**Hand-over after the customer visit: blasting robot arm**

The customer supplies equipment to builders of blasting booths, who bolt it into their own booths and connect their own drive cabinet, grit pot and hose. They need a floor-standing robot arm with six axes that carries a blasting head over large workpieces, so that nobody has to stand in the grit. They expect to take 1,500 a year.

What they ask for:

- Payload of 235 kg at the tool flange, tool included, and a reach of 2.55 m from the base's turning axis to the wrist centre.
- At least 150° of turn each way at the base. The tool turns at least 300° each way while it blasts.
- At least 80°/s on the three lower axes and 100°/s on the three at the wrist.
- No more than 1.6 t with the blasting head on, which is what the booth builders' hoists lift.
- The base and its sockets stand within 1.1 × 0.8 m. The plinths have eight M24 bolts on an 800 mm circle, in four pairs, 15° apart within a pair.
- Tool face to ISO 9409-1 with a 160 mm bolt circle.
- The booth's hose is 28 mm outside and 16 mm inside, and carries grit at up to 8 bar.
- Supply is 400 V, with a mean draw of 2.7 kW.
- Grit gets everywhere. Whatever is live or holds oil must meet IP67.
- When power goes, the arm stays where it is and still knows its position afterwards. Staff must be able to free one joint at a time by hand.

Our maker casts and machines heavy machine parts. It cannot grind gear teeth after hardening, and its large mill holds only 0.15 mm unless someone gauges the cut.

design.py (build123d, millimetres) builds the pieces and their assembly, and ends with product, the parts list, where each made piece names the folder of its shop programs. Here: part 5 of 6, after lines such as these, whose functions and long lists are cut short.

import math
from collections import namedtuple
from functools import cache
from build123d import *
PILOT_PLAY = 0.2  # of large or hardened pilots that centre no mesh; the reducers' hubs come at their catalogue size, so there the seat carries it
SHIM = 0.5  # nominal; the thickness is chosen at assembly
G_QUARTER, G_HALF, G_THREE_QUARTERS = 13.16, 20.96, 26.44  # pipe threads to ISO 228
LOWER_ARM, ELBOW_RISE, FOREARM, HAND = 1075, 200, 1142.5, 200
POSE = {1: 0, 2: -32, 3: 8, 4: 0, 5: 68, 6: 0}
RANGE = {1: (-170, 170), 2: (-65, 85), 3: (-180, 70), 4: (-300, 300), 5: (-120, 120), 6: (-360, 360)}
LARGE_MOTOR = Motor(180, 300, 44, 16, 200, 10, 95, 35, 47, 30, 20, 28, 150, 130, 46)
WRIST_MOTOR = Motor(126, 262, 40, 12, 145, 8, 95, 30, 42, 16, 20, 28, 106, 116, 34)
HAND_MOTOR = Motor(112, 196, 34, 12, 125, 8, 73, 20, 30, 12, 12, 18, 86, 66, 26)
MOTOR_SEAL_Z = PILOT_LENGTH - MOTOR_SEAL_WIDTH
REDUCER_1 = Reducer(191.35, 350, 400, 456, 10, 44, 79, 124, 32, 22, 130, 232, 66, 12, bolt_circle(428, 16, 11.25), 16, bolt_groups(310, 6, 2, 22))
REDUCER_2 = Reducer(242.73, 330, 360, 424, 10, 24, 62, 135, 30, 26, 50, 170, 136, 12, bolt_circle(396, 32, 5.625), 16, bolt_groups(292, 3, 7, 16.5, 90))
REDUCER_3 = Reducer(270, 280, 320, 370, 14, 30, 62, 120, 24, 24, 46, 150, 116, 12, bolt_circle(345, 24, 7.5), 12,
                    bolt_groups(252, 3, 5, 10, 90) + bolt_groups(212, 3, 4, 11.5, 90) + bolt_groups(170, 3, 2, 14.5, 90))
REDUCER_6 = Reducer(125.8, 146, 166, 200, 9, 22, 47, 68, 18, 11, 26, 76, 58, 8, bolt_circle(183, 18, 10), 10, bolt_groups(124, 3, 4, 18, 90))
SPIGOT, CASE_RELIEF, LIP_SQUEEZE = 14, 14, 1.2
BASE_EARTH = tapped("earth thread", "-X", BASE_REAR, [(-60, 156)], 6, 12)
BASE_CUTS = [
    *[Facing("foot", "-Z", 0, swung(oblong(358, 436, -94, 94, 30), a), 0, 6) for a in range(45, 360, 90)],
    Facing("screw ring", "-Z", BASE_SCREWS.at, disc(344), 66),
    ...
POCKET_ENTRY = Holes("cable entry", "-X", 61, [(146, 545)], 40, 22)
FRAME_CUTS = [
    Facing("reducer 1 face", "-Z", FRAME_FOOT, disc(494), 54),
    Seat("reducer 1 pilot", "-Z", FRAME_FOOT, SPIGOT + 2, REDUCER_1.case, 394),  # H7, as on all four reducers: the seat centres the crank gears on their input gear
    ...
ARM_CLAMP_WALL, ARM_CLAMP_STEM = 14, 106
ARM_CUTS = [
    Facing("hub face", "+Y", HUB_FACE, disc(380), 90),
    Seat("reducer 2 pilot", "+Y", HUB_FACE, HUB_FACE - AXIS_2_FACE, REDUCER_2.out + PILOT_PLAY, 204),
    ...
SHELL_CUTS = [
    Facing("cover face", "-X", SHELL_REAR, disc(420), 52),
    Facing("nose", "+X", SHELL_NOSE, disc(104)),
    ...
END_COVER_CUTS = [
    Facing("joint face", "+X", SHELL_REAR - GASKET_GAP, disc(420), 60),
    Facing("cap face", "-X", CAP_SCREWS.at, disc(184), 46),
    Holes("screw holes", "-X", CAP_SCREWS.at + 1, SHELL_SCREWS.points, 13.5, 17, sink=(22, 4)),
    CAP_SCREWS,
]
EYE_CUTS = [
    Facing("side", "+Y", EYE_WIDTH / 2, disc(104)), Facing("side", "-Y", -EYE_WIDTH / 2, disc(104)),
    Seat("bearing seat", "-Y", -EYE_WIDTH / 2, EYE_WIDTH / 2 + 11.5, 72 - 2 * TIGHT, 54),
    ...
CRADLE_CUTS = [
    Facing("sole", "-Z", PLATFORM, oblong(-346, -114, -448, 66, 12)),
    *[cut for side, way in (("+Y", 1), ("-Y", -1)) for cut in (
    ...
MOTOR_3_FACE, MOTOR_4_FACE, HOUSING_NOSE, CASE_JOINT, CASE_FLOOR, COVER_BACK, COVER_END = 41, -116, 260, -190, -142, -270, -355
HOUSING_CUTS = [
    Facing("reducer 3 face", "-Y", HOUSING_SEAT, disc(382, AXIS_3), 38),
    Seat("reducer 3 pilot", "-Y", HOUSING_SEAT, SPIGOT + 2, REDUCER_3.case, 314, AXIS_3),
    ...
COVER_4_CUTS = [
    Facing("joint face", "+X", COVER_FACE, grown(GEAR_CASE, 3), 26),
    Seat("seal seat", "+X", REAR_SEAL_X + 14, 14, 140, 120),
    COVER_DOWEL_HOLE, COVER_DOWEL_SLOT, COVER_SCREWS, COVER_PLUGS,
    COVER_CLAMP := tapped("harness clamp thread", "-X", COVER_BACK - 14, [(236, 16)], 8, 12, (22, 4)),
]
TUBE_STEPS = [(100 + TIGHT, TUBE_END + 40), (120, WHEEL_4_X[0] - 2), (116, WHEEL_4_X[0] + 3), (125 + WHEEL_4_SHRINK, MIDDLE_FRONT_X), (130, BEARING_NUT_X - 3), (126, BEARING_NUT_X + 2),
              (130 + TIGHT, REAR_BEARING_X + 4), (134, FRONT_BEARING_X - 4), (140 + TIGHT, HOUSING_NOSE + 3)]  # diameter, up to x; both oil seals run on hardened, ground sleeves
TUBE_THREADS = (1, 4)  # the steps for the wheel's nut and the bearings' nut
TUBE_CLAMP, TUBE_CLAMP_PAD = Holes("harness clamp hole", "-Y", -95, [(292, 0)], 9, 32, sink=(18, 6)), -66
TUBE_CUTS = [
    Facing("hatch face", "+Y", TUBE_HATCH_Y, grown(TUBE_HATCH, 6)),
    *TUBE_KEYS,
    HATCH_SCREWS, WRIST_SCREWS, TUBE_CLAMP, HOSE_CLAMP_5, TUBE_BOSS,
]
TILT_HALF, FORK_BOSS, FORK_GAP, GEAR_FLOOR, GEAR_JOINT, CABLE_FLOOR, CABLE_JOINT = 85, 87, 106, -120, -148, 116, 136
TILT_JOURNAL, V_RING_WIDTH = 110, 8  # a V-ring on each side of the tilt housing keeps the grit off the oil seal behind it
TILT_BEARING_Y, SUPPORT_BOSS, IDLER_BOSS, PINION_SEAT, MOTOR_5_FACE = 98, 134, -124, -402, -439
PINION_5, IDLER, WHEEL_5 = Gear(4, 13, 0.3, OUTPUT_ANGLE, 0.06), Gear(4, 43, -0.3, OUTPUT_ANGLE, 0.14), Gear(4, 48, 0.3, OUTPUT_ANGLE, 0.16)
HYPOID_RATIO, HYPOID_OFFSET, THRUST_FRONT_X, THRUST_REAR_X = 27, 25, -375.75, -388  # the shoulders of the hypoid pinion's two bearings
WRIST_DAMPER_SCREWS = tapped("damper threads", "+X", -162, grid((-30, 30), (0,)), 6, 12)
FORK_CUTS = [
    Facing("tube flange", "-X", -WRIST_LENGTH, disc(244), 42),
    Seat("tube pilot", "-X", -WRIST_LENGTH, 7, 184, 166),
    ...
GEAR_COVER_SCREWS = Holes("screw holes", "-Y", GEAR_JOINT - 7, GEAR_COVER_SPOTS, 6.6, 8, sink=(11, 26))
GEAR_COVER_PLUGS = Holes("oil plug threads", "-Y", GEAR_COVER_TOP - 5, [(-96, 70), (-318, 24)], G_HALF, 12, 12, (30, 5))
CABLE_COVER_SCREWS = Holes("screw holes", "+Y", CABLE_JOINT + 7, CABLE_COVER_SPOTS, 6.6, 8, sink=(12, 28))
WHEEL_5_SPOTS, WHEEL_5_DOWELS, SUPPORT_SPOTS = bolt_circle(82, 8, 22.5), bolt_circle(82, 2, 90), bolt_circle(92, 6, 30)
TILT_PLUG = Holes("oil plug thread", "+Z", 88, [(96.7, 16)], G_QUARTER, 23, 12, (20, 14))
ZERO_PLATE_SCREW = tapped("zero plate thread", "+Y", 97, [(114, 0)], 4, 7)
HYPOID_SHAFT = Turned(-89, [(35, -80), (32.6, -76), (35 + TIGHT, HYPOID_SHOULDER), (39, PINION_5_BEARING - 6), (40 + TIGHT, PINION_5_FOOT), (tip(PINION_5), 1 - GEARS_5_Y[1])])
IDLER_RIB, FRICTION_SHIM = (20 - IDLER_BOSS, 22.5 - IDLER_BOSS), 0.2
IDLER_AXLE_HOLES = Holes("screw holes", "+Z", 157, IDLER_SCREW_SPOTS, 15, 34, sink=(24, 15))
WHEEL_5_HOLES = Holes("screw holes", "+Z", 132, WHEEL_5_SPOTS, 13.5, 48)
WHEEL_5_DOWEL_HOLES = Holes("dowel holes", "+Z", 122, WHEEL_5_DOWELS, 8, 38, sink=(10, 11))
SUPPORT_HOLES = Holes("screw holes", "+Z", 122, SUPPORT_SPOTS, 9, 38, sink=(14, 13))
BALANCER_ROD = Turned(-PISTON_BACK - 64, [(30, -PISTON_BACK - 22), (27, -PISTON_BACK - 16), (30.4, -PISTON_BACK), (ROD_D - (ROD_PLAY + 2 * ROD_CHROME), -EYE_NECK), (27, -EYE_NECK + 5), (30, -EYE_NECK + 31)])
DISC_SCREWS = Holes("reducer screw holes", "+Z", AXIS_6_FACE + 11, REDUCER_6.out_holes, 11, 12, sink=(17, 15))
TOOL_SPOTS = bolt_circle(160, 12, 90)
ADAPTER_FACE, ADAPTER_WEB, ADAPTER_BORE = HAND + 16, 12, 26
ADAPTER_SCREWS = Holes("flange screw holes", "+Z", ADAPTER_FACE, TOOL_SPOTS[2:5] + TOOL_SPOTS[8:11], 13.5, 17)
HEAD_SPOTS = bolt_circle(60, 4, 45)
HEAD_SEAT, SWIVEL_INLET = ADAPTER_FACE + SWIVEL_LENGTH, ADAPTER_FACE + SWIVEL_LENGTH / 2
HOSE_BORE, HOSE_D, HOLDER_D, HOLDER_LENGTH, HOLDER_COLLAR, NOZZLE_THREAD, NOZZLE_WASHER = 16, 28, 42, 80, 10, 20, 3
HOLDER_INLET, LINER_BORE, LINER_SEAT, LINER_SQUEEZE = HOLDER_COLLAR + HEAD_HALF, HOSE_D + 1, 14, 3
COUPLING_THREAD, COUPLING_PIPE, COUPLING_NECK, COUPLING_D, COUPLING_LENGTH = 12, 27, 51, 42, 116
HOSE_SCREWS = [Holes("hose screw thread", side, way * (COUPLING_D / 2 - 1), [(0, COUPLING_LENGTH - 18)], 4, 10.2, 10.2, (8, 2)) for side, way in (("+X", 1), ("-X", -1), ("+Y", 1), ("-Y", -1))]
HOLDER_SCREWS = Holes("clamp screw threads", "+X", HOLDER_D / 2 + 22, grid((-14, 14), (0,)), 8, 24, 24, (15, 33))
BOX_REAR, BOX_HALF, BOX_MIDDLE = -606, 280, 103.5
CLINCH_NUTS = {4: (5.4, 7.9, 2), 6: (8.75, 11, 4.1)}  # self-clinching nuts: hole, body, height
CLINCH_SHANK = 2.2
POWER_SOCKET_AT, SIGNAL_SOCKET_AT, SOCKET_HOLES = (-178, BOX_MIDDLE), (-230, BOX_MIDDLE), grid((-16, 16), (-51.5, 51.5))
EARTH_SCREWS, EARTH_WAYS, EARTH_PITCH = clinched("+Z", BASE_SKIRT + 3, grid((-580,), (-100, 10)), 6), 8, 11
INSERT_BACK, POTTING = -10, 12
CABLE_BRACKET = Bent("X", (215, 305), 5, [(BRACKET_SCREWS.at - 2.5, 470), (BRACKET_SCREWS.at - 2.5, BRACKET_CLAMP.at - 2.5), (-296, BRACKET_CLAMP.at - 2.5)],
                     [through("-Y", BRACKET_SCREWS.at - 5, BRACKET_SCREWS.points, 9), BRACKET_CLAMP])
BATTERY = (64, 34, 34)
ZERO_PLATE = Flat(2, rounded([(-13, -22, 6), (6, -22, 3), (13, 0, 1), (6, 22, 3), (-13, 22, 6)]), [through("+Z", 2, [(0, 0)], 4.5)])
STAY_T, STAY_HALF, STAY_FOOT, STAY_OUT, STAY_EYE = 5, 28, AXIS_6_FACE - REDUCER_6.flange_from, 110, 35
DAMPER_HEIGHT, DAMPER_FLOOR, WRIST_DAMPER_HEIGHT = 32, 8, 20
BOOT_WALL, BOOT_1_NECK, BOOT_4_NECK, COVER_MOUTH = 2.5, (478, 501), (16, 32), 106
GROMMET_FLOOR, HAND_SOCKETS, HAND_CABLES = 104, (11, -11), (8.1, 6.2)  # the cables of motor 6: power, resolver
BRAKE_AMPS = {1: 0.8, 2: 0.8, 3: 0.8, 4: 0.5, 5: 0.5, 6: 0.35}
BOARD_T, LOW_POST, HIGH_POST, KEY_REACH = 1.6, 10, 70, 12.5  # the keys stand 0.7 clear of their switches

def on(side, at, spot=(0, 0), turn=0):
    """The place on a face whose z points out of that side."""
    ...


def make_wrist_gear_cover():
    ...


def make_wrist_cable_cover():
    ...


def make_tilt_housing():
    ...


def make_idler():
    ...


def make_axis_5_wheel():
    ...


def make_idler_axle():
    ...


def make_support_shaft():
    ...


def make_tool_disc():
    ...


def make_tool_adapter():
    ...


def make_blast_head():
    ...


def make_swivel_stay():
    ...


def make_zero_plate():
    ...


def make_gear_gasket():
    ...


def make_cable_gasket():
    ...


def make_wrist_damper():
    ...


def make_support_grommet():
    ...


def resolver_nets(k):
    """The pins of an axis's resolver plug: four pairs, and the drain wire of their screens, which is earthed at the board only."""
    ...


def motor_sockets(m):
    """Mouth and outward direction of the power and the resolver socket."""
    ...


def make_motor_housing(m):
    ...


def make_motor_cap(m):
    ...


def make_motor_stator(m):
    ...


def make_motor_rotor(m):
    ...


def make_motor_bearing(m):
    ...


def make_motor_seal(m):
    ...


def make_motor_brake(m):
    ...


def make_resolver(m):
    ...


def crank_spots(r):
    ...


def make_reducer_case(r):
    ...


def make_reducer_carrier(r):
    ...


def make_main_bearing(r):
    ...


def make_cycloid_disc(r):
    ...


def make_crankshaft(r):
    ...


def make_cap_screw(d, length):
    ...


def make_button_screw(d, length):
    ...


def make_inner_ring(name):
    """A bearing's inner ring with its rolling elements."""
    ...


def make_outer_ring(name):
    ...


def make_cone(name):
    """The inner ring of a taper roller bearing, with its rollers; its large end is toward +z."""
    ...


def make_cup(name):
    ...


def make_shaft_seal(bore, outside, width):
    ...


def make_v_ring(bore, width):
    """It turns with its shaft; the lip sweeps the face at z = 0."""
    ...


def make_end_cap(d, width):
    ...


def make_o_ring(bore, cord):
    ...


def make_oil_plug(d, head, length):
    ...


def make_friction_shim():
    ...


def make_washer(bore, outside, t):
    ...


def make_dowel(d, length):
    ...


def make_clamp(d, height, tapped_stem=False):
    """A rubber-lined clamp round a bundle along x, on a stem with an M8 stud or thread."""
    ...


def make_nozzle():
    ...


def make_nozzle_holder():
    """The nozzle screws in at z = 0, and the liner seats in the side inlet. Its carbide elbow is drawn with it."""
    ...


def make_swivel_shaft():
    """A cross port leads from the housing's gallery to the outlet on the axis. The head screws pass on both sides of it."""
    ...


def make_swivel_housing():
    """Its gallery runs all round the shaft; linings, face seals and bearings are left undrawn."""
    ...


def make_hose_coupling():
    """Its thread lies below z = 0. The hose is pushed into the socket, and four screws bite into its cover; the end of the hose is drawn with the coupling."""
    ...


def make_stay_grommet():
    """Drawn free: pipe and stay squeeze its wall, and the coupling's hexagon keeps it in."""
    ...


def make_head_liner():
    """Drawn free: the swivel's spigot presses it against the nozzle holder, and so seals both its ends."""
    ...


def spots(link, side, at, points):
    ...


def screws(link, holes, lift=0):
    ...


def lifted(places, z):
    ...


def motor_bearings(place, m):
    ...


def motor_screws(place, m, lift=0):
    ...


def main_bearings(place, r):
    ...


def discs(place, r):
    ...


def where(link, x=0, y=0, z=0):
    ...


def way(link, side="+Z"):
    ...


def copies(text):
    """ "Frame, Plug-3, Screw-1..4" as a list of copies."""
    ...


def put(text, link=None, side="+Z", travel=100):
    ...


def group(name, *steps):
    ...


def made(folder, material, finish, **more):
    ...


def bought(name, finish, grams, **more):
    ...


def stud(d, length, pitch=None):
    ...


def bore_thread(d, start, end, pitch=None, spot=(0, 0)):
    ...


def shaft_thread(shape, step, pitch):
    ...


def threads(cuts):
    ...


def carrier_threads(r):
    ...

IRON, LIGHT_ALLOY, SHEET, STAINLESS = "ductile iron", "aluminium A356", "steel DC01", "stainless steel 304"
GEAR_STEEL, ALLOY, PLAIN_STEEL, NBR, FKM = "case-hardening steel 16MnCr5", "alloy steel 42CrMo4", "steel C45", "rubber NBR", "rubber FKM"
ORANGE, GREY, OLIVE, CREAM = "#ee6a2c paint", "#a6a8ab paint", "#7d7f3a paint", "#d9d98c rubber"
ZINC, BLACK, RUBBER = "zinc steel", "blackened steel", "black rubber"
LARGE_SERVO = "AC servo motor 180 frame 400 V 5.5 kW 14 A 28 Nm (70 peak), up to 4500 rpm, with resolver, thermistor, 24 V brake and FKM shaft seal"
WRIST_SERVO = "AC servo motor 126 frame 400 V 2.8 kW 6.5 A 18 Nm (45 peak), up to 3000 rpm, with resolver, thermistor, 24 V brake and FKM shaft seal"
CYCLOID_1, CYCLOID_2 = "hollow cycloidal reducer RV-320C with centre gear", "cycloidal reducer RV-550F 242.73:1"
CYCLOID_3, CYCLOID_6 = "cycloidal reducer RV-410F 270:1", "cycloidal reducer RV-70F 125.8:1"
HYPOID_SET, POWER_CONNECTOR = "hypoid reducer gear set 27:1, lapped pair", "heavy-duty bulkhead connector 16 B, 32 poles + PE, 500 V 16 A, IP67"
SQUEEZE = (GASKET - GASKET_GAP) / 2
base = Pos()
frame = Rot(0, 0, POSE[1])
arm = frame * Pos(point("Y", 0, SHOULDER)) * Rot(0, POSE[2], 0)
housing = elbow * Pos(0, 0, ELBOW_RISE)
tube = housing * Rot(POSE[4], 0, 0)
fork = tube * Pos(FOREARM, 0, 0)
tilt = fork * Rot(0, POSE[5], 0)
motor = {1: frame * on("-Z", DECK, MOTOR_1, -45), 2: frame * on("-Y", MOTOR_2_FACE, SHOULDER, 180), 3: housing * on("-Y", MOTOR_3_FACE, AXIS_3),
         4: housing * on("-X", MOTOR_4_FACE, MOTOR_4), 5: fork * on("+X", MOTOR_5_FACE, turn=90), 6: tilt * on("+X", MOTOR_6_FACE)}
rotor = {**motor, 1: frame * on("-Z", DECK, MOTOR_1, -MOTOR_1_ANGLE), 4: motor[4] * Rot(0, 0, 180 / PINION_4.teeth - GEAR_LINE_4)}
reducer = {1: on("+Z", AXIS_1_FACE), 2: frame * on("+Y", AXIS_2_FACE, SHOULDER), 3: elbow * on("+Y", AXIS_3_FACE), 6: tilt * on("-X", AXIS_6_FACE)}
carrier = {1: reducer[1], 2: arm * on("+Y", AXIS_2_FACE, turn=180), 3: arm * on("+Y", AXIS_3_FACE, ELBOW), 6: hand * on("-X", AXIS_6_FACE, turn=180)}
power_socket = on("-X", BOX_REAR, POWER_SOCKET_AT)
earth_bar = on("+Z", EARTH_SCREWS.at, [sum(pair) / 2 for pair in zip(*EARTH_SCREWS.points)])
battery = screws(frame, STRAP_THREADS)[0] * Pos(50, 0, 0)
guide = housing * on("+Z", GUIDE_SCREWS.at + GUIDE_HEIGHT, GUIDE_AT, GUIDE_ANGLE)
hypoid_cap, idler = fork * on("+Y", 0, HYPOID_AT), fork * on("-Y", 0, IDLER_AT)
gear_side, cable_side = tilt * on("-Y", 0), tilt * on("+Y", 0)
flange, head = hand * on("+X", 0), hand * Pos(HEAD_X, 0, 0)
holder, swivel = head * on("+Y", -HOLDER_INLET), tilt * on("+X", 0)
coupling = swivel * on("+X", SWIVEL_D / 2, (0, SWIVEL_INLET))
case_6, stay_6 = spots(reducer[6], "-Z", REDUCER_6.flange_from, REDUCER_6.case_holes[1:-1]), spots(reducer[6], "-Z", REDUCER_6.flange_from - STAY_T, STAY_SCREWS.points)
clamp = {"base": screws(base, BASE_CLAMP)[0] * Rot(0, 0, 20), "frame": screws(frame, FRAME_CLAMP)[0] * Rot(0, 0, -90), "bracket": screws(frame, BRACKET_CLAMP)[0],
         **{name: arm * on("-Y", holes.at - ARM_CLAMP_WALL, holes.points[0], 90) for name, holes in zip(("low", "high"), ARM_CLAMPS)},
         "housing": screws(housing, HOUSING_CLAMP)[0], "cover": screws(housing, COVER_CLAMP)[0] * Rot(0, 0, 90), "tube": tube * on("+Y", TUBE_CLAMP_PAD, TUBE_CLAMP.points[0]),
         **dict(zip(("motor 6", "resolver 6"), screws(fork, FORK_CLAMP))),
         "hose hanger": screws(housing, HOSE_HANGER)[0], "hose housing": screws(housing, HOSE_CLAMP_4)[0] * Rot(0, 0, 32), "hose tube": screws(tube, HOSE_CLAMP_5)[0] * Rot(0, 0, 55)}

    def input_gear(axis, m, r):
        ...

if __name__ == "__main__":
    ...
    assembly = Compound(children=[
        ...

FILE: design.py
        idler * Rot(0, 0, 180 + POSE[5] * WHEEL_5.teeth / IDLER.teeth) * make_idler(),  # Idler-1
        idler * on("-Z", IDLER_RIB[0]) * make_inner_ring("32916"),  # Idler bearing inner-1
        idler * on("-Z", IDLER_RIB[0]) * make_outer_ring("32916"),  # Idler bearing outer-1
        idler * on("+Z", IDLER_RIB[1]) * make_inner_ring("32916"),  # Idler bearing inner-2
        idler * on("+Z", IDLER_RIB[1]) * make_outer_ring("32916"),  # Idler bearing outer-2
        idler * Pos(0, 0, IDLER_RIB[1] + 20) * make_washer(80.2, 92, SHIM),  # Idler shim-1
        idler * Pos(0, 0, -IDLER_BOSS) * make_friction_shim(),  # Friction shim-1
        idler * make_idler_axle(),  # Idler axle-1
        *[at * make_washer(13, 20, 2) for at in screws(idler, IDLER_AXLE_HOLES)],  # Hard washer
        *[at * make_cap_screw(12, 55) for at in screws(idler, IDLER_AXLE_HOLES, 2)],  # Idler screw
        gear_side * Pos(0, 0, TILT_BEARING_Y) * make_cone("32922"),  # Tilt bearing inner-1
        gear_side * Pos(0, 0, TILT_BEARING_Y) * make_cup("32922"),  # Tilt bearing outer-1
        gear_side * Pos(0, 0, FORK_BOSS) * make_shaft_seal(TILT_JOURNAL, 135, 10),  # Tilt seal-1
        cable_side * Pos(0, 0, TILT_BEARING_Y) * make_cone("32922"),  # Tilt bearing inner-2
        cable_side * Pos(0, 0, TILT_BEARING_Y) * make_cup("32922"),  # Tilt bearing outer-2
        cable_side * Pos(0, 0, FORK_BOSS) * make_shaft_seal(TILT_JOURNAL, 135, 10),  # Tilt seal-2
        *[at * on("-Z", FORK_BOSS) * make_v_ring(TILT_JOURNAL, V_RING_WIDTH) for at in (gear_side, cable_side)],  # Tilt V-ring
        cable_side * on("-Z", SUPPORT_BOSS) * make_shaft_seal(130, 150, 10),  # Support seal-1
        fork * on("-Y", GEAR_JOINT + SQUEEZE) * make_gear_gasket(),  # Gear gasket-1
        fork * make_wrist_gear_cover(),  # Wrist gear cover-1
        *[at * make_cap_screw(6, 16) for at in screws(fork, GEAR_COVER_SCREWS)],  # Gear cover screw
        *[at * make_oil_plug(G_HALF, 26, 10) for at in screws(fork, GEAR_COVER_PLUGS)],  # Oil plug
        fork * on("+Y", CABLE_JOINT - SQUEEZE) * make_cable_gasket(),  # Cable gasket-1
        fork * make_wrist_cable_cover(),  # Wrist cable cover-1
        *[at * make_cap_screw(6, 16) for at in screws(fork, CABLE_COVER_SCREWS)],  # Cable cover screw
        *[clamp[name] * make_clamp(9, 18) for name in ("motor 6", "resolver 6")],  # Fork clamp
        fork * on("+X", WRIST_DAMPER_SCREWS.at) * make_wrist_damper(),  # Wrist damper-1
        *[at * make_button_screw(6, 16) for at in screws(fork, WRIST_DAMPER_SCREWS, DAMPER_FLOOR)],  # Wrist damper screw
        gear_side * make_axis_5_wheel(),  # Axis 5 wheel-1
        *[at * make_dowel(8, 50) for at in spots(gear_side, "-Z", WHEEL_5_DOWEL_HOLES.at - 1, WHEEL_5_DOWELS)],  # Wheel dowel
        *[at * make_washer(12.1, 18, 1.5) for at in screws(gear_side, WHEEL_5_HOLES)],  # Wheel sealing washer
        *[at * make_cap_screw(12, 70) for at in screws(gear_side, WHEEL_5_HOLES, 1.5)],  # Wheel screw
        gear_side * Pos(0, 0, WHEEL_5_HOLES.at - 7.5) * make_end_cap(26, 6.5),  # Wheel cap-1
        cable_side * Pos(0, 0, 123) * make_washer(110.2, 124, SHIM),  # Tilt shim-1
        cable_side * make_support_shaft(),  # Support shaft-1
        *[at * make_cap_screw(8, 50) for at in screws(cable_side, SUPPORT_HOLES)],  # Support screw
        cable_side * make_support_grommet(),  # Support grommet-1
        # Axis 6 and blast head
        tilt * make_tilt_housing(),  # Tilt housing-1
        motor[6] * make_motor_housing(HAND_MOTOR),  # Hand motor housing-1
        motor[6] * make_motor_stator(HAND_MOTOR),  # Hand motor stator-1
        rotor[6] * make_motor_rotor(HAND_MOTOR),  # Hand motor rotor-1
        *[at * make_motor_bearing(HAND_MOTOR) for at in motor_bearings(motor[6], HAND_MOTOR)],  # Hand motor bearing
        motor[6] * Pos(0, 0, MOTOR_SEAL_Z) * make_motor_seal(HAND_MOTOR),  # Hand motor seal-1
        motor[6] * make_motor_brake(HAND_MOTOR),  # Hand motor brake-1
        motor[6] * make_resolver(HAND_MOTOR),  # Hand motor resolver-1
        motor[6] * make_motor_cap(HAND_MOTOR),  # Hand motor cap-1
        motor[6] * Pos(0, 0, 4.5) * make_o_ring(67.5, 3),  # Hand motor O-ring-1
        *[at * make_cap_screw(8, 22) for at in motor_screws(motor[6], HAND_MOTOR)],  # Motor 6 screw
        reducer[6] * make_reducer_case(REDUCER_6),  # Reducer 6 case-1
        carrier[6] * make_reducer_carrier(REDUCER_6),  # Reducer 6 carrier-1
        *[at * make_main_bearing(REDUCER_6) for at in main_bearings(carrier[6], REDUCER_6)],  # Reducer 6 main bearing
        *[at * make_cycloid_disc(REDUCER_6) for at in discs(carrier[6], REDUCER_6)],  # Reducer 6 disc
        *[at * make_crankshaft(REDUCER_6) for at in spots(carrier[6], "+Z", 0, crank_spots(REDUCER_6))],  # Reducer 6 crankshaft
        reducer[6] * Pos(0, 0, REDUCER_6.nose) * make_shaft_seal(REDUCER_6.out - LIP_SQUEEZE, REDUCER_6.out + 10, 8),  # Reducer 6 seal-1
        reducer[6] * Pos(0, 0, REDUCER_6.flange_to + 6) * make_o_ring(160.5, 3),  # Reducer 6 O-ring-1
        *[at * make_washer(8.4, 13, 1.5) for at in case_6 + stay_6],  # Reducer 6 washer
        *[at * make_cap_screw(8, 40) for at in lifted(case_6, 1.5)],  # Reducer 6 case screw
        tilt * make_swivel_stay(),  # Swivel stay-1
        *[at * make_cap_screw(8, 45) for at in lifted(stay_6, 1.5)],  # Stay screw
        rotor[6] * input_gear(6, HAND_MOTOR, REDUCER_6),  # Reducer 6 input gear-1
        screws(tilt, TILT_PLUG)[0] * make_oil_plug(G_QUARTER, 18, 8),  # Small oil plug-1
        screws(tilt, ZERO_PLATE_SCREW)[0] * make_zero_plate(),  # Zero plate-1
        screws(tilt, ZERO_PLATE_SCREW, ZERO_PLATE.t)[0] * make_button_screw(4, 8),  # Zero plate screw-1
        flange * make_tool_disc(),  # Tool disc-1
        *[at * make_cap_screw(10, 25) for at in screws(flange, DISC_SCREWS)],  # Disc screw
        flange * on("+Z", HAND - 11, TOOL_SPOTS[0]) * make_dowel(12, 24),  # Tool dowel-1
        flange * make_tool_adapter(),  # Tool adapter-1
        *[at * make_cap_screw(12, 30) for at in screws(flange, ADAPTER_SCREWS)],  # Adapter screw
        flange * make_swivel_shaft(),  # Swivel shaft-1
        swivel * make_swivel_housing(),  # Swivel housing-1
        tilt * on("+Y", STAY_OUT, (SWIVEL_INLET, 0)) * make_stay_grommet(),  # Stay grommet-1
        coupling * make_hose_coupling(),  # Hose coupling-1
        head * make_blast_head(),  # Blast head-1
        *[at * make_cap_screw(8, 80) for at in spots(flange, "-Z", ADAPTER_FACE - ADAPTER_WEB, HEAD_SPOTS)],  # Head screw
        head * on("-X", -LINER_SEAT) * make_head_liner(),  # Head liner-1
        holder * make_nozzle_holder(),  # Nozzle holder-1
        *[at * make_cap_screw(8, 25) for at in screws(head, HOLDER_SCREWS, 3 - PILOT_PLAY / 2)],  # Holder screw
        *[screws(coupling, holes)[0] * make_button_screw(4, 10) for holes in HOSE_SCREWS],  # Hose screw
        holder * Pos(0, 0, NOZZLE_THREAD) * make_washer(HOSE_BORE, 29.6, NOZZLE_WASHER),  # Nozzle washer-1
        holder * on("-Z", 0) * make_nozzle(),  # Nozzle-1
        clamp["hose hanger"] * make_clamp(HOSE_D + 2, 110),  # Hose hanger-1
        clamp["hose housing"] * make_clamp(HOSE_D + 2, 40),  # Hose clamp-1
        clamp["hose tube"] * make_clamp(HOSE_D + 2, 40),  # Hose clamp-2
    ])

    def hinge(name, parent, child, link, side, **more):
        return {"name": name, "type": "hinge", "on": parent, "moves": child, "at": where(link), "axis": way(link, side), **more}

    def axis(k, parent, child, link, side):
        return hinge(f"axis {k}", parent, child, link, side, range=[end - POSE[k] for end in RANGE[k]])

    def mesh(follows, drive, ratio, between, **more):
        return {"follows": follows, "drive": drive, "ratio": ratio, "between": copies(between), **more}

    def drive(k, size, copy, rated, peak, speed):
        return {"joint": f"axis {k}", "by": [f"{size} motor stator-{copy}", f"{size} motor rotor-{copy}"], "rated": rated, "peak": peak, "speed": speed, "brake": True}

    def motor_group(k, size, copy, *fitted):
        parts = ", ".join(f"{size} motor {part}-{copy}" for part in ("housing", "stator", "rotor", "seal", "brake", "resolver", "cap"))
        return group(f"motor {k}", put(f"{parts}, {size} motor bearing-{2 * copy - 1}..{2 * copy}"), *[put(piece, motor[k]) for piece in fitted])

    def reducer_group(k, more="", *steps):
        parts = ", ".join(f"Reducer {k} {part}" for part in ("case", "carrier", "main bearing-1..2", "disc-1..2", "crankshaft-1..3", "seal"))
        return group(f"reducer {k}", put(parts + more), put(f"Reducer {k} O-ring", reducer[k], "+Z", 200), *steps)

    def fit_motor(k, travel=200):
        washers = [put(f"Motor washer-{4 * k - 3}..{4 * k}", motor[k], "-Z", 360)] if k < 4 else []
        return put(f"@motor {k}", motor[k], "-Z", travel), *washers, put(f"Motor {k} screw-1..4", motor[k], "-Z", 360)

    def fit_reducer(k, r):
        return put(f"@reducer {k}", reducer[k], "-Z", 260), put(f"Reducer {k} case screw-1..{len(r.case_holes)}", reducer[k], "-Z", 140)

    def move(seconds, *angles):
        return {"move": {f"axis {k}": angle - POSE[k] for k, angle in enumerate(angles, 1)}, "seconds": seconds}

    def plug(copy, by, place, **more):
        return {"on": copy, "by": by, "at": where(place), "out": way(place), **({} if "exit" in more else {"row": way(place, "+Y")}), **more}

    def held(copy, place, height=0):
        return {"by": copy, "at": where(place, z=height), "along": way(place, "+X")}

    def led(link, *points):
        return [where(link, *p) for p in points]

    def braided(*via):
        return {"via": list(via), "cover": "braid"}

    # A core is (net, pin in the motor's plug, name in a breakout, colour, mm2, amps)
    def servo_cores(k):
        """The plugs are 5 + PE, with the earth on their leading contact: M23 has it in the third place, M12 power in the sixth."""
        pins = "1 2 6 PE 4 5" if k < 6 else "1 2 3 PE 4 5"
        amps, size, brake, _ = servo[k]
        return list(zip((f"U{k}", f"V{k}", f"W{k}", "PE", f"BRAKE{k}", "GND"), pins.split(), [f"M{k}{n}" for n in range(1, 7)], ("brown", "black", "grey", "green-yellow", "red", "blue"),
                        [size] * 4 + [brake] * 2, [amps] * 3 + [0] + [BRAKE_AMPS[k]] * 2))

    def resolver_cores(k):
        colours = "white", "brown", "green", "yellow", "grey", "pink", "blue", "red", "black"
        return [(net, str(n), f"R{k}{n}", colour, 0.14, 0.02) for n, (net, colour) in enumerate(zip(resolver_nets(k), colours), 1)]

    def cable(kind, start, end, cores, **more):
        return {"kind": kind, "from": start, "to": end, **more,
                "cores": [[net, *[name if "breakout" in place else pin for place in (start, end)], f"{colour} {size} mm2", amps] for net, pin, name, colour, size, amps in cores]}

    def servo_cable(k, start, end):
        _, size, brake, d = servo[k]
        return cable(f"4x{size}+2x{brake} screened torsion robot cable 600 V", start, end, servo_cores(k), d=d)

    def resolver_cable(k, start, end):
        return cable("8x0.14 screened torsion robot cable 600 V", start, end, resolver_cores(k))

    def pair(start, end, cores):
        return cable("2x0.14 screened PTFE torsion robot cable 600 V", start, end, cores)

    def stretches(k, start, end):
        """Where a cable has its jacket: those of axes 5 and 6 cross axis 4 without it."""
        return [(start, end)] if k < 5 else [(start, "cover breakout"), ("tube breakout", end)]

    def single(net, start, end, colour, size, amps):
        return [net, start, end, f"{size} mm2 {colour} flex 600 V", amps]

    def loose_cores(k, start, end):
        return [single(net, f"{start}.{name}", f"{end}.{name}", *wire) for net, _, name, *wire in servo_cores(k)]

    def loose_pairs(k, start, end):
        *cores, drain = resolver_cores(k)
        return [pair(start, end, [*cores[n:n + 2], drain]) for n in range(0, len(cores), 2)]

    def breakout(body, link, side, *at):
        return {"by": "strip", "body": body, "at": where(link, *at), "along": way(link, side)}

    # Supply rails, all from the controller's cabinet, which fuses each, and whose stop circuit cuts the drives and drops the brakes:
    # - six drives, 400 V: power socket to motors 1 to 3 (14 A, 4 x 4), 4 and 5 (6.5 A, 4 x 1.5) and 6 (4 A, 4 x 0.75).
    #   The socket's PE contact feeds the earth bar, and that each cable's own earth; the screens end on the plugs' shells, and on that earth in the breakouts
    # - brakes, 24 V 3.8 A, broken by two monitored contactors in series: power socket to the brake board, and from there a pair to the frame's breakout, where it enters its motor's cable
    # - release buttons, 24 V 1.6 A, live only while the cabinet's rescue key is turned: power socket to the brake board
    # - measuring, 24 V 0.3 A, and RS-485: signal socket to the measurement board, and from there 8 x 0.14 to each resolver and thermistor
    # - 3.6 V from the battery keeps the turns counted while the cabinet is off
    servo = {**dict.fromkeys((1, 2, 3), (14, 4, 0.5, 13.2)), **dict.fromkeys((4, 5), (6.5, 1.5, 0.5, 10.2)), 6: (4, 0.75, 0.34, HAND_CABLES[0])}  # amps, mm2 of phases and brake, diameter
    motor_plugs = {f"{kind} {k}": plug(copy, by, motor[k] * socket, **more)
                   for k, copy, m, more in ((1, "Large motor housing-1", LARGE_MOTOR, {"exit": way(motor[1] * Rot(-45, 0, 0))}), (2, "Large motor housing-2", LARGE_MOTOR, {"exit": way(motor[2])}),
                                            (3, "Large motor housing-3", LARGE_MOTOR, {"keyed": "numbered sleeve"}), (4, "Wrist motor housing-1", WRIST_MOTOR, {"keyed": "numbered sleeve"}),
                                            (5, "Wrist motor housing-2", WRIST_MOTOR, {}))
                   for kind, by, socket in zip(("motor", "resolver"), ("M23 6", "M12 12"), motor_sockets(m))}
    wrist_plugs = list(zip(("motor", "resolver"), ("M12 power 6", "M12 12"), (5, 26), motor_sockets(HAND_MOTOR)))
    harnesses = [{
        "name": "Arm", "after": "Board screw-1",
        "ends": {
            "power": plug("Power socket-1", "heavy-duty 32", power_socket * on("-Z", INSERT_BACK - POTTING), drawn="Insert potting-1", amps=16, fitted_in_place=True),
            "signal": plug("Signal socket-1", "solder", on("+X", BOX_REAR + 14, SIGNAL_SOCKET_AT), pitch=2),
            "earth": plug("Earth bar-1", "ferrule", earth_bar * on("+X", 5, (0, 10), 90), pitch=EARTH_PITCH),
            "casting": {"on": "Earth screw-3", "by": "ring M6", "at": where(screws(base, BASE_EARTH)[0]), "out": [0, 0, -1]},
            **{f"channel {k}": {"board": "Measurement board-1", "ref": f"J{k}", "keyed": "numbered sleeve"} for k in POSE},
            "link": {"board": "Measurement board-1", "ref": "J7"}, "supply": {"board": "Brake board-1", "ref": "J1"}, "brakes": {"board": "Brake board-1", "ref": "J2"},
            **motor_plugs,
            "frame breakout": breakout("frame", frame, "+Z", 0, 0, BOOT_1_NECK[0]), "cover breakout": breakout("arm housing", housing, "+X", COVER_END - BOOT_4_NECK[0]),
            "tube breakout": breakout("forearm", tube, "+X", TUBE_CLAMP.points[0][0] - 20),
            # The two couplings for the hand motor get their shells once the cables are past motor 5, and lie on the hypoid cap, tied to the harness
            **{f"{kind} 6": plug("Hypoid cap-1", by, fork * on("-X", -270, (129, z)), mates=f"Wrist.{kind} inlet", fitted_in_place=True) for kind, by, z, _ in wrist_plugs},
        },
        "holds": {
            "base": held("Base clamp-1", clamp["base"], 52), "frame": held("Frame clamp-1", clamp["frame"], 54), "bracket": held("Bracket clamp-1", clamp["bracket"], 36),
            "branch": {"at": where(frame, 12, 82, 598), "along": way(frame, "+Y")}, "pocket": held("Pocket grommet-1", screws(frame, POCKET_ENTRY, -7)[0] * Rot(0, 90, 0)),
            "crest": {"at": where(frame, 6, -74, 594), "along": way(frame, "+Y")},
            "low": held("Arm clamp-1", clamp["low"], ARM_CLAMP_STEM), "high": held("Arm clamp-2", clamp["high"], ARM_CLAMP_STEM), "guide": {**held("Guide insert-1", guide), "after": "Guide insert-1"},
            "housing": held("Housing clamp-1", clamp["housing"], 80), "tube": held("Tube clamp-1", clamp["tube"], -TUBE_CLAMP_PAD),
            "wrist": {"at": where(fork, -372, 128, 12), "along": way(fork * Rot(0, 0, 12), "+X")},
        },

        "runs": [
            braided("power", 245, "base"), ["signal", 280, "base"], ["earth", 170, "base"], ["casting", 125, "base"],
            # Along axes 1 and 4 the cables have no jackets, and their cores and screened pairs lie loose, so that each twists by itself. The straight
            # stretches take 170 degrees on 0.37 m and 300 on 0.64 m: 470 degrees a metre, where the pairs bear 540 and the single cores over 800
            ["base", 778, *led(base, (-200, 0, 62), (-90, 0, 76), (-25, 0, 145), (-5, 0, 260)), "frame breakout", 32, "frame"],
            braided("frame", 121, "crest", 157, "branch", 115, "pocket"),
            ["branch", 165, "motor 1"], ["branch", 195, "resolver 1"], ["branch", 405, "motor 2"], ["branch", 430, "resolver 2"],
            *[["pocket", length, f"channel {k}"] for k, length in enumerate((285, 175, 180, 195, 195, 200), 1)], ["pocket", 220, "link"], ["pocket", 135, "supply"], ["pocket", 135, "brakes"],
            braided("crest", 419, *led(frame, (22, -146, 560), (50, -190, 495), (110, -240, 460), (180, -268, 456)), "bracket"),
            braided("bracket", 940, *led(frame, (345, -282, 495), (360, -290, 600), (335, -262, 740)), *led(arm, (0, -208, 120), (5, -195, 245)), "low"),
            braided("low", 260, "high"),
            braided("high", 1115, *led(arm, (-20, -268, 780), (-20, -310, 900), (10, -322, 1050), (50, -296, 1250)), *led(housing, (55, -160, 180)), "guide"),
            braided("guide", 405, *led(housing, (-80, 90, 200), (-30, 160, 170), (60, 150, 124)), "housing"),
            *[["housing", length, *led(housing, (270, 175, 85), (290, y, 0)), f"{kind} 4"] for kind, length, y in (("motor", 340, 233), ("resolver", 350, 205))],
            *[["housing", length, *led(housing, (270, 150, 70), (315, 175, -60), (255, 255, z)), f"{kind} 3"] for kind, length, z in (("motor", 540, -170), ("resolver", 595, -205))],
            braided("guide", 1015, *led(housing, (-130, 135, 205), (-240, 245, 165), (-308, 258, 85)), *led(clamp["cover"], (0, 0, 34)),
                    *led(housing, (-325, 222, -20), (-375, 190, -75), (-470, 130, -65), (-490, 45, -22), (-410, 0, 0)), "cover breakout"),
            ["cover breakout", 646, "tube breakout", 20, "tube"],
            ["tube", 74, "motor 5"], ["tube", 100, "resolver 5"],
            braided("tube", 535, *led(tube, (440, 72, 0), (640, 73, 0)), *led(fork, (-445, 80, 0), (-410, 110, 4)), "wrist"),
            ["wrist", 57, "motor 6"], ["wrist", 65, "resolver 6"],
        ],
        "wires": [single("PE", "power.PE", "earth.7", "green-yellow", 4, 0), single("PE", "earth.8", "casting.1", "green-yellow", 4, 0), single("+24VB", "power.25", "supply.1", "red", 0.75, 3.8),
                  single("GND", "power.26", "supply.2", "blue", 0.75, 3.8), single("+24VH", "power.27", "supply.4", "violet", 0.34, 1.6),
                  *[single(net, source, f"frame breakout.{name}", *wire) for k in POSE
                    for source, (net, _, name, *wire) in zip([*[f"power.{3 * k - n}" for n in (2, 1, 0)], f"earth.{k}", f"brakes.{k + 6}", f"brakes.{k}"], servo_cores(k))],
                  *[core for k in (5, 6) for core in loose_cores(k, "cover breakout", "tube breakout")]],
        "cables": [*[servo_cable(k, *ends) for k in POSE for ends in stretches(k, "frame breakout", f"motor {k}")],
                   *[resolver_cable(k, *ends) for k in POSE for ends in stretches(k, f"channel {k}", f"resolver {k}")],
                   *[each for k in (5, 6) for each in loose_pairs(k, "cover breakout", "tube breakout")],
                   pair("signal", "link", [("+24V", "1", "", "white", 0.14, 0.3), ("GND", "2", "", "brown", 0.14, 0.3)]),
                   pair("signal", "link", [("A", "3", "", "green", 0.14, 0.06), ("B", "4", "", "yellow", 0.14, 0.06)])],
    }, {
        "name": "Wrist", "after": "Board screw-1",
        "ends": {**{f"{kind} inlet": plug("Hypoid cap-1", by, fork * on("+X", -270, (129, z)), mates=f"Arm.{kind} 6") for kind, by, z, _ in wrist_plugs},
                 **{kind: plug("Hand motor housing-1", by, motor[6] * socket) for kind, by, _, socket in wrist_plugs},
                 **{f"{kind} fork breakout": breakout("forearm", fork, "+X", -208, 129, z) for kind, _, z, _ in wrist_plugs},
                 **{f"{kind} axle breakout": breakout("tilt housing", motor[6] * socket, "+Z", 0, 0, GROMMET_FLOOR + 8 - HAND_MOTOR.side / 2) for kind, _, _, socket in wrist_plugs}},
        "holds": {f"{kind} clamp": held(f"Fork clamp-{k}", clamp[f"{kind} 6"], 18) for k, kind in enumerate(("motor", "resolver"), 1)},
        # Both cables have their jackets in the plugs and the grommet, and cross axis 5 without them, each in its own sleeve
        "runs": [run for kind, tail, length, points in (("motor", 10, 230, ((-90, 146, -10), (-25, 154, -14))), ("resolver", 16, 224, ((-90, 146, 36), (-22, 154, 22)))) for run in (
            [f"{kind} inlet", tail + 6, f"{kind} fork breakout"], [f"{kind} axle breakout", tail, kind],
            {"via": [f"{kind} fork breakout", 37, f"{kind} clamp", length, *led(fork, *points), f"{kind} axle breakout"], "cover": "sleeve"})],
        "wires": loose_cores(6, "motor fork breakout", "motor axle breakout"),
        "cables": [*[jacketed(6, *ends) for kind, jacketed in (("motor", servo_cable), ("resolver", resolver_cable)) for ends in ((f"{kind} inlet", f"{kind} fork breakout"), (f"{kind} axle breakout", kind))],
                   *loose_pairs(6, "resolver fork breakout", "resolver axle breakout")],
    }, {
        "name": "Battery", "after": "Measurement board-1",
        "ends": {"battery": plug("Battery-1", "lead", battery * Pos(-10, -12, BATTERY[2]) * Rot(0, 0, 90), pitch=3), "board": {"board": "Measurement board-1", "ref": "J8"}},
        "runs": [["battery", 110, "board"]],
        "wires": [["VBAT", "battery.1", "board.1", "AWG24 red", 0.01], ["GND", "battery.2", "board.2", "AWG24 black", 0.01]],
    }, {
        "name": "Blast hose", "after": "Nozzle-1",  # the booth's hose, from the pot and its valve, couples on under the elbow
        "ends": {"pot": {"by": "open", "body": "arm housing", "at": where(clamp["hose hanger"], -110, 0, 110), "out": way(housing, "+X")},
                 "swivel": plug("Hose coupling-1", "fitting", coupling * Pos(0, 0, COUPLING_LENGTH))},
        "holds": {"hanger": held("Hose hanger-1", clamp["hose hanger"], 110), "housing": held("Hose clamp-1", clamp["hose housing"], 40), "tube": held("Hose clamp-2", clamp["hose tube"], 40)},
        "runs": [{"via": ["pot", 110, "hanger", 640, *led(housing, (110, 30, -415), (205, 65, -385), (225, 115, -305), (165, 110, -220), (165, 50, -175)), "housing",
                          1060, *led(housing, (305, -55, -220), (330, -65, -360), (440, 0, -415), (540, 65, -350), (565, 65, -205)), "tube",
                          2350, *led(fork, (-440, -70, -140), (-280, -30, -140), (-250, 200, -80), (-300, 425, 165), (-220, 635, 395), (-20, 785, 260), (90, 695, -55)), *led(coupling, (0, 0, 335)), "swivel"], "cover": "white sleeve"}],
        "cables": [{"kind": f"blast hose {HOSE_D}x{HOSE_BORE}", "d": HOSE_D, "from": "pot", "to": "swivel"}],
    }]


    product = {
        "name": "Six-axis blasting robot, 235 kg, 2.55 m",
        "yearly": 1500,
        "pieces": {
            "Base": made("base", IRON, ORANGE, threads=threads(BASE_CUTS)),
            "Box side": made("box_side", SHEET, GREY),
            "Clinch nut": bought("knurled self-clinching nut M6", ZINC, 2.7, threads=[bore_thread(6, CLINCH_NUTS[6][2], -CLINCH_SHANK)]),
            "Box side screw": {"bought": "ISO7380 M6x12"},
            "Connector plate": made("connector_plate", SHEET, OLIVE),
            "Small clinch nut": bought("knurled self-clinching nut M4", ZINC, 0.8, threads=[bore_thread(4, CLINCH_NUTS[4][2], -CLINCH_SHANK)]),
            "Connector plate screw": {"bought": "ISO7380 M6x10"},
            "Blind plate": made("blind_plate", SHEET, OLIVE),
            "Blind plate screw": {"bought": "ISO7380 M6x10"},
            "Power socket": bought(POWER_CONNECTOR, GREY, 190),
            "Power insert": bought(POWER_CONNECTOR, "yellow plastic", 110),
            "Insert potting": bought("two-part polyurethane potting resin", RUBBER, 36, material="TPU"),
            "Socket screw": {"bought": "ISO4762 M4x10"},
            "Signal socket": bought("M12 panel socket, 8 poles, IP67, with a potting cup round its solder pins", "nickel", 25, threads=[stud(16, 14, 1.5)]),
            "Signal socket nut": bought("panel nut M16x1.5", "nickel", 2.5, threads=[bore_thread(16, 3, 0, 1.5)]),
            "Earth bar": bought("brass earth bar, 8 screw terminals to 10 mm2, on feet for M6", "brass", 135),
            "Earth screw": {"bought": "ISO7380 M6x10"},
            "Base clamp": bought("rubber-lined hinged clamp 26 mm on an M8 stem", ZINC, 90, threads=[stud(8, 10)]),
            "Clamp nut": bought("lock nut DIN 936 M8", ZINC, 4, threads=[bore_thread(8, 5, 0)]),
            "Lid strip": bought("self-adhesive closed-cell sponge strip 10x4.5", RUBBER, 8, material="foam"),
            "Box lid": made("box_lid", SHEET, GREY),
            "Lid screw": {"bought": "ISO7380 M6x10"},
            "Base screw": {"bought": "ISO4762 M16x65"},
            "Drain O-ring": bought("ORING 16x3", RUBBER, 0.5, material=NBR),
            "Drain plug": bought("magnetic oil plug G1/2 with sealing ring", ZINC, 40, threads=[stud(G_HALF, 10)]),
            "Bottom plate": made("bottom_plate", SHEET, GREY),
            "Bottom screw": {"bought": "ISO7380 M6x12"},
            "Frame": made("frame", IRON, ORANGE, threads=threads(FRAME_CUTS)),
            "Reducer 1 case": bought(CYCLOID_1, "grey paint", 30000),
            "Reducer 1 carrier": bought(CYCLOID_1, BLACK, 27000, threads=carrier_threads(REDUCER_1)),
            "Reducer 1 main bearing": bought(CYCLOID_1, "steel", 2900),
            "Reducer 1 disc": bought(CYCLOID_1, BLACK, 5200),
            "Reducer 1 crankshaft": bought(CYCLOID_1, "steel", 1100),
            "Reducer 1 seal": bought(CYCLOID_1, RUBBER, 60, material=FKM),
            "Reducer 1 O-ring": bought("ORING 394.5x3", RUBBER, 12, material=NBR),
            "Reducer 1 case screw": {"bought": "ISO4762 M12x60"},
            "Centre gear": bought(CYCLOID_1, "steel", 11000),
            "Reducer 1 centre bearing inner": bought(CYCLOID_1, "steel", 840),  # a 61830, which the reducer's maker fits under the crank gears
            "Reducer 1 centre bearing outer": bought(CYCLOID_1, "steel", 560),
            "Centre bearing inner": bought("ball bearing 61830", "steel", 840),
            "Centre bearing outer": bought("ball bearing 61830", "steel", 560),
            "Axis 1 seal": bought("shaft seal FKM 130x160x12", RUBBER, 115, material=FKM),
            "Large motor housing": bought(LARGE_SERVO, ORANGE, 5200),
            "Large motor stator": bought(LARGE_SERVO, "copper", 9600),
            "Large motor rotor": bought(LARGE_SERVO, "steel", 5200),
            "Large motor bearing": bought(LARGE_SERVO, "steel", 160),
            "Large motor seal": bought(LARGE_SERVO, RUBBER, 9, material=FKM),
            "Large motor brake": bought(LARGE_SERVO, BLACK, 3200),
            "Large motor resolver": bought(LARGE_SERVO, "brass", 250),
            "Large motor cap": bought(LARGE_SERVO, ORANGE, 1000),
            "Motor O-ring": bought("ORING 89.5x3", RUBBER, 3, material=NBR),
            "Motor washer": bought("hardened washer ISO 7092 M10", BLACK, 2.1),
            "Motor 1 screw": {"bought": "ISO4762 M10x30"},
            "Axis 1 pinion": made("axis_1_pinion", GEAR_STEEL, "steel"),
            "Stop pin": made("stop_pin", ALLOY, BLACK),
            "Stop pin screw": {"bought": "ISO4762 M8x16"},
            "Oil plug": bought("magnetic oil plug G1/2 with sealing ring", ZINC, 40, threads=[stud(G_HALF, 10)]),
            "Axis 1 boot": made("axis_1_boot", NBR, RUBBER),
            "Frame clamp": bought("rubber-lined hinged clamp 38 mm on an M8 stem", ZINC, 103, threads=[stud(8, 10)]),
            "Cable bracket": made("cable_bracket", "mild steel S235", ZINC, threads=threads(CABLE_BRACKET.cuts)),
            "Bracket screw": {"bought": "ISO4762 M8x16"},
            "Bracket clamp": bought("rubber-lined hinged clamp 31 mm on an M8 stem", ZINC, 77, threads=[stud(8, 10)]),
            "Pocket grommet": bought("split potting grommet 40, IP67", RUBBER, 25, material=NBR),
            "Low post": bought("hexagon spacer M4x10, male and female", "brass", 4, threads=[stud(4, 7), bore_thread(4, LOW_POST, LOW_POST - 7.5)]),
            "Measurement board": made("measurement_board", "FR4", "green plastic"),
            "High post": bought("hexagon spacer M4x70, male and female", "brass", 24, threads=[stud(4, 7), bore_thread(4, HIGH_POST, HIGH_POST - 7.5)]),
            "Brake board": made("brake_board", "FR4", "green plastic"),
            "Board screw": {"bought": "ISO7380 M4x8"},
            "Battery": bought("lithium primary battery pack 3.6 V 17 Ah in a plastic case, with fuse, blocking diode and leads", "blue plastic", 120, material="ABS"),
            "Battery strap": made("battery_strap", SHEET, OLIVE),
            "Strap screw": {"bought": "ISO4762 M4x8"},
            "Pocket gasket": made("pocket_gasket", NBR, RUBBER),
            "Pocket cover": made("pocket_cover", SHEET, ORANGE),
            "Pocket screw": {"bought": "ISO7380 M6x16"},
            "Keypad": made("keypad", "silicone", RUBBER),
            "Button guard": made("button_guard", STAINLESS, "steel"),
            "Guard screw": {"bought": "ISO7380 M4x8"},
            "Reducer 2 case": bought(CYCLOID_2, "grey paint", 19000),
            "Reducer 2 carrier": bought(CYCLOID_2, BLACK, 26000, threads=carrier_threads(REDUCER_2)),
            "Reducer 2 main bearing": bought(CYCLOID_2, "steel", 3400),
            "Reducer 2 disc": bought(CYCLOID_2, BLACK, 7800),
            "Reducer 2 crankshaft": bought(CYCLOID_2, "steel", 2400),
            "Reducer 2 seal": bought(CYCLOID_2, RUBBER, 60, material=FKM),
            "Reducer 2 O-ring": bought("ORING 354.5x3", RUBBER, 11, material=NBR),
            "Reducer 2 case screw": {"bought": "ISO4762 M12x60"},
            "Reducer 2 input gear": bought(CYCLOID_2, "steel", 700),
            "Motor 2 screw": {"bought": "ISO4762 M10x30"},
            "Lower arm": made("lower_arm", IRON, ORANGE, threads=threads(ARM_CUTS)),
            "Hub screw": {"bought": "ISO4762 M16x60"},
            "Damper": made("damper", NBR, CREAM),
            "Damper screw": {"bought": "ISO7380 M8x20"},
            "Cable protector": made("cable_protector", "PA6", "white plastic"),
            "Protector washer": bought("large washer ISO 7093 M6", ZINC, 2.8),
            "Protector screw": {"bought": "ISO7380 M6x16"},
            "Arm clamp": bought("rubber-lined hinged clamp 31 mm on a stem tapped M8", ZINC, 145, threads=[bore_thread(8, 0, 16)]),
            "Arm clamp screw": {"bought": "ISO7380 M8x25"},
            "Elbow screw": {"bought": "ISO4762 M12x50"},
            "Elbow O-ring": bought("O-ring of 5 mm cord, 480 mm round", RUBBER, 12, material=NBR),
            "Cradle": made("cradle", IRON, ORANGE, threads=threads(CRADLE_CUTS)),
            "Cradle screw": {"bought": "ISO4762 M16x50"},
            "Cradle ear screw": {"bought": "ISO4762 M16x80"},
            "Grease washer": bought("copper sealing washer DIN 7603 6x10x1", "copper", 0.4),
            "Pivot grease screw": {"bought": "ISO4762 M6x10"},
            "Balancer shell": made("balancer_shell", IRON, ORANGE, threads=threads(SHELL_CUTS)),
            "Guide bush": bought("self-lubricating bronze bush with graphite plugs 45x55x40", "bronze", 230),
            "Rod wiper": bought("metal-cased polyurethane rod scraper 45x55x7/10", RUBBER, 14, material="TPU"),
            "Outer spring": made("outer_spring", "spring steel", BLACK),
            "Middle spring": made("middle_spring", "spring steel", BLACK),
            "Inner spring": made("inner_spring", "spring steel", BLACK),
            "Shell gasket": made("shell_gasket", NBR, RUBBER),
            "Balancer end cover": made("balancer_end_cover", IRON, ORANGE, threads=threads(END_COVER_CUTS)),
            "End cover screw": {"bought": "ISO4762 M12x40"},
            "Balancer cap": made("balancer_cap", LIGHT_ALLOY, ORANGE),
            "Balancer cap screw": {"bought": "ISO7380 M6x16"},
            "Pivot stub": made("pivot_stub", ALLOY, "steel"),
            "Pivot bearing inner": bought("spherical roller bearing 22209", "steel", 348),
            "Pivot bearing outer": bought("spherical roller bearing 22209", "steel", 232),
            "Pivot seal": bought("shaft seal FKM 60x75x8", RUBBER, 18, material=FKM),
            "Pivot washer": bought("washer 17x55x5", "steel", 85),
            "Pivot screw": {"bought": "ISO4762 M16x70"},
            "Pivot circlip": bought("circlip DIN 472 85x3", BLACK, 23, material="spring steel", flexible=True),
            "Pivot cap": bought("end cap 85x10", "#0b5a58 rubber", 45, material=NBR),
            "Balancer rod": made("balancer_rod", ALLOY, "chrome", threads=[shaft_thread(BALANCER_ROD, 0, 2), shaft_thread(BALANCER_ROD, 5, 2)]),
            "Piston": made("piston", IRON, "cast iron"),
            "Piston nut": bought("all-metal lock nut M30x2", "steel", 240, threads=[bore_thread(30, 30, 0)]),
            "Rod eye": made("rod_eye", IRON, ORANGE, threads=threads(EYE_CUTS)),
            "Eye bearing inner": bought("spherical roller bearing 22207", "steel", 264),
            "Eye bearing outer": bought("spherical roller bearing 22207", "steel", 176),
            "Eye inner seal": bought("shaft seal FKM 45x65x8", RUBBER, 19, material=FKM),
            "Eye cover": made("eye_cover", PLAIN_STEEL, BLACK),
            "Eye O-ring": bought("ORING 68.5x2", RUBBER, 1, material=NBR),
            "Eye cover screw": {"bought": "ISO7380 M4x8"},
            "Eye grease screw": {"bought": "ISO7380 M6x8"},
            "Eye outer seal": bought("shaft seal FKM 45x62x8", RUBBER, 16, material=FKM),
            "Eye spacer": made("eye_spacer", ALLOY, "steel"),
            "Eye shaft": made("eye_shaft", ALLOY, "steel"),
            "Eye screw": {"bought": "ISO4762 M12x80"},
            "Eye cap": bought("end cap 22x7", RUBBER, 4, material=NBR),
            "Arm housing": made("arm_housing", IRON, ORANGE, threads=threads(HOUSING_CUTS)),
            "Reducer 3 case": bought(CYCLOID_3, "grey paint", 14000),
            "Reducer 3 carrier": bought(CYCLOID_3, BLACK, 17000, threads=carrier_threads(REDUCER_3)),
            "Reducer 3 main bearing": bought(CYCLOID_3, "steel", 2400),
            "Reducer 3 disc": bought(CYCLOID_3, BLACK, 4800),
            "Reducer 3 crankshaft": bought(CYCLOID_3, "steel", 1600),
            "Reducer 3 seal": bought(CYCLOID_3, RUBBER, 60, material=FKM),
            "Reducer 3 O-ring": bought("ORING 314.5x3", RUBBER, 9, material=NBR),
            "Reducer 3 case screw": {"bought": "ISO4762 M12x50"},
            "Reducer 3 input gear": bought(CYCLOID_3, "steel", 700),
            "Motor 3 screw": {"bought": "ISO4762 M10x30"},
            "Side lid": made("side_lid", SHEET, ORANGE),
            "Side lid screw": {"bought": "ISO7380 M6x12"},
            "Cable guide": made("cable_guide", LIGHT_ALLOY, "aluminium"),
            "Guide screw": {"bought": "ISO4762 M8x20"},
            "Guide insert": bought("split rubber cable bush 31/56", RUBBER, 45, material=NBR),
            "Wrist motor housing": bought(WRIST_SERVO, ORANGE, 2600),
            "Wrist motor stator": bought(WRIST_SERVO, "copper", 4900),
            "Wrist motor rotor": bought(WRIST_SERVO, "steel", 2700),
            "Wrist motor bearing": bought(WRIST_SERVO, "steel", 110),
            "Wrist motor seal": bought(WRIST_SERVO, RUBBER, 8, material=FKM),
            "Wrist motor brake": bought(WRIST_SERVO, BLACK, 1400),
            "Wrist motor resolver": bought(WRIST_SERVO, "brass", 200),
            "Wrist motor cap": bought(WRIST_SERVO, ORANGE, 500),
            "Motor 4 screw": {"bought": "ISO4762 M8x25"},
            "Axis 4 pinion": made("axis_4_pinion", GEAR_STEEL, "steel"),
            "Middle shaft": made("middle_shaft", GEAR_STEEL, "steel"),
            "Middle wheel": made("middle_wheel", GEAR_STEEL, "steel"),
            "Middle key": bought("parallel key DIN 6885 A 8x7x25", "steel", 10),
            "Middle bearing inner": bought("taper roller bearing 32005", "steel", 66),
            "Middle bearing outer": bought("taper roller bearing 32005", "steel", 44),
            "Middle shim": bought("shim ring DIN 988 37x47", "steel", 2.5),
            "Middle circlip": bought("circlip DIN 472 47x1.75", BLACK, 7, material="spring steel", flexible=True),
            "Wheel carrier": made("wheel_carrier", IRON, "cast iron"),
            "Hard washer": bought("hardened washer 13x20x2", BLACK, 2.8),
            "Carrier screw": {"bought": "ISO4762 M12x45"},
            "Case dowel": {"bought": "ISO2338 6x16"},
            "Case gasket": made("case_gasket", NBR, RUBBER),
            "Axis 4 cover": made("axis_4_cover", LIGHT_ALLOY, ORANGE, threads=threads(COVER_4_CUTS)),
            "Case screw": {"bought": "ISO4762 M6x20"},
            "Axis 4 boot": made("axis_4_boot", NBR, RUBBER),
            "Rear tube seal": bought("shaft seal FKM 115x140x12", RUBBER, 84, material=FKM),
            "Front tube seal": bought("shaft seal FKM 160x190x15", RUBBER, 173, material=FKM),
            "V-ring": bought("V-ring dirt seal VL-160", RUBBER, 17, material=NBR),
            "Front seal sleeve": bought("hardened inner ring IR 140x160x50, ground without lead", "steel", 1840),
            "Rear seal sleeve": bought("hardened inner ring IR 100x115x40, ground without lead", "steel", 790),
            "Cover eye": bought("polyamide-lined hinged cable guide eye 44 mm on an M8 stem", ZINC, 90, threads=[stud(8, 10)]),
            "Housing clamp": bought("rubber-lined hinged clamp 24 mm on an M8 stem", ZINC, 117, threads=[stud(8, 10)]),
            "Front tube bearing inner": bought("taper roller bearing 32928", "steel", 1530),
            "Front tube bearing outer": bought("taper roller bearing 32928", "steel", 1020),
            "Rear tube bearing inner": bought("taper roller bearing 32926", "steel", 1440),
            "Rear tube bearing outer": bought("taper roller bearing 32926", "steel", 960),
            "Tube shaft": made("tube_shaft", IRON, ORANGE, threads=[*threads(TUBE_CUTS), *[{**stud(TUBE_STEPS[k][0], 0, 2), "from": [TUBE_STEPS[k - 1][1], 0, 0], "to": [TUBE_STEPS[k][1], 0, 0]} for k in TUBE_THREADS]]),
            "Tube bearing nut": bought("lock nut KML26 M130x2 with locking insert", "steel", 880, threads=[bore_thread(130, 21, 0, 2)]),
            "Tube key": bought("parallel key DIN 6885 A 18x11x56", "steel", 81),
            "Axis 4 wheel": made("axis_4_wheel", GEAR_STEEL, "steel"),
            "Tube nut": bought("lock nut KM24 M120x2 with locking insert", "steel", 1080, threads=[bore_thread(120, 20, 0, 2)]),
            "Tube gasket": made("tube_gasket", NBR, RUBBER),
            "Tube cover": made("tube_cover", LIGHT_ALLOY, ORANGE),
            "Tube cover screw": {"bought": "ISO4762 M6x16"},
            "Tube clamp": bought("rubber-lined hinged clamp 20 mm on a stem tapped M8", ZINC, 88, threads=[bore_thread(8, 0, 16)]),
            "Tube clamp screw": {"bought": "ISO7380 M8x40"},
            "Wrist screw": {"bought": "ISO4762 M12x40"},
            "Wrist fork": made("wrist_fork", IRON, ORANGE, threads=threads(FORK_CUTS)),
            "Motor 5 screw": {"bought": "ISO4762 M8x65"},
            "Pinion carrier": made("pinion_carrier", PLAIN_STEEL, "steel"),
            "Motor shim": bought("peelable shim for a 126 motor flange", "steel", 31),
            "Thrust bearing inner": bought("taper roller bearing 31306", "steel", 234),
            "Thrust bearing outer": bought("taper roller bearing 31306", "steel", 156),
            "Pinion nut": bought("lock nut KM6 M30x1.5 with locking insert", "steel", 43, threads=[bore_thread(30, 7, 0, 1.5)]),
            "Hypoid pinion": bought(HYPOID_SET, "steel", 590, threads=[{**bore_thread(30, WRIST_MOTOR.nose + 4, THRUST_REAR_X - MOTOR_5_FACE - 19, 1.5), "male": True}]),
            "Hypoid wheel": bought(HYPOID_SET, "steel", 2300),
            "Hypoid shaft": made("hypoid_shaft", GEAR_STEEL, "steel", threads=[shaft_thread(HYPOID_SHAFT, 0, 1.5)]),
            "Hypoid key": bought("parallel key DIN 6885 A 10x8x80", "steel", 49),
            "Hypoid shim": bought("shim ring DIN 988 35x45", "steel", 2.5),
            "Hypoid nut": bought("lock nut KM7 M35x1.5 with locking insert", "steel", 53, threads=[bore_thread(35, 8, 0, 1.5)]),
            "Pinion ring": bought("hardened support ring DIN 988 S 40x50x2.5", "steel", 14),
            "Pinion bearing inner": bought("taper roller bearing 32008", "steel", 162),
            "Pinion bearing outer": bought("taper roller bearing 32008", "steel", 108),
            "Cap bearing inner": bought("taper roller bearing 32007", "steel", 132),
            "Cap bearing outer": bought("taper roller bearing 32007", "steel", 88),
            "Hypoid cap": made("hypoid_cap", PLAIN_STEEL, ORANGE),
            "Hypoid cap screw": {"bought": "ISO7380 M8x16"},
            "Hypoid cap O-ring": bought("ORING 116.5x3", RUBBER, 3, material=NBR),
            "Hypoid end cap": bought("end cap 62x8", RUBBER, 22, material=NBR),
            "Idler": made("idler", GEAR_STEEL, "steel"),
            "Idler bearing inner": bought("taper roller bearing 32916", "steel", 324),
            "Idler bearing outer": bought("taper roller bearing 32916", "steel", 216),
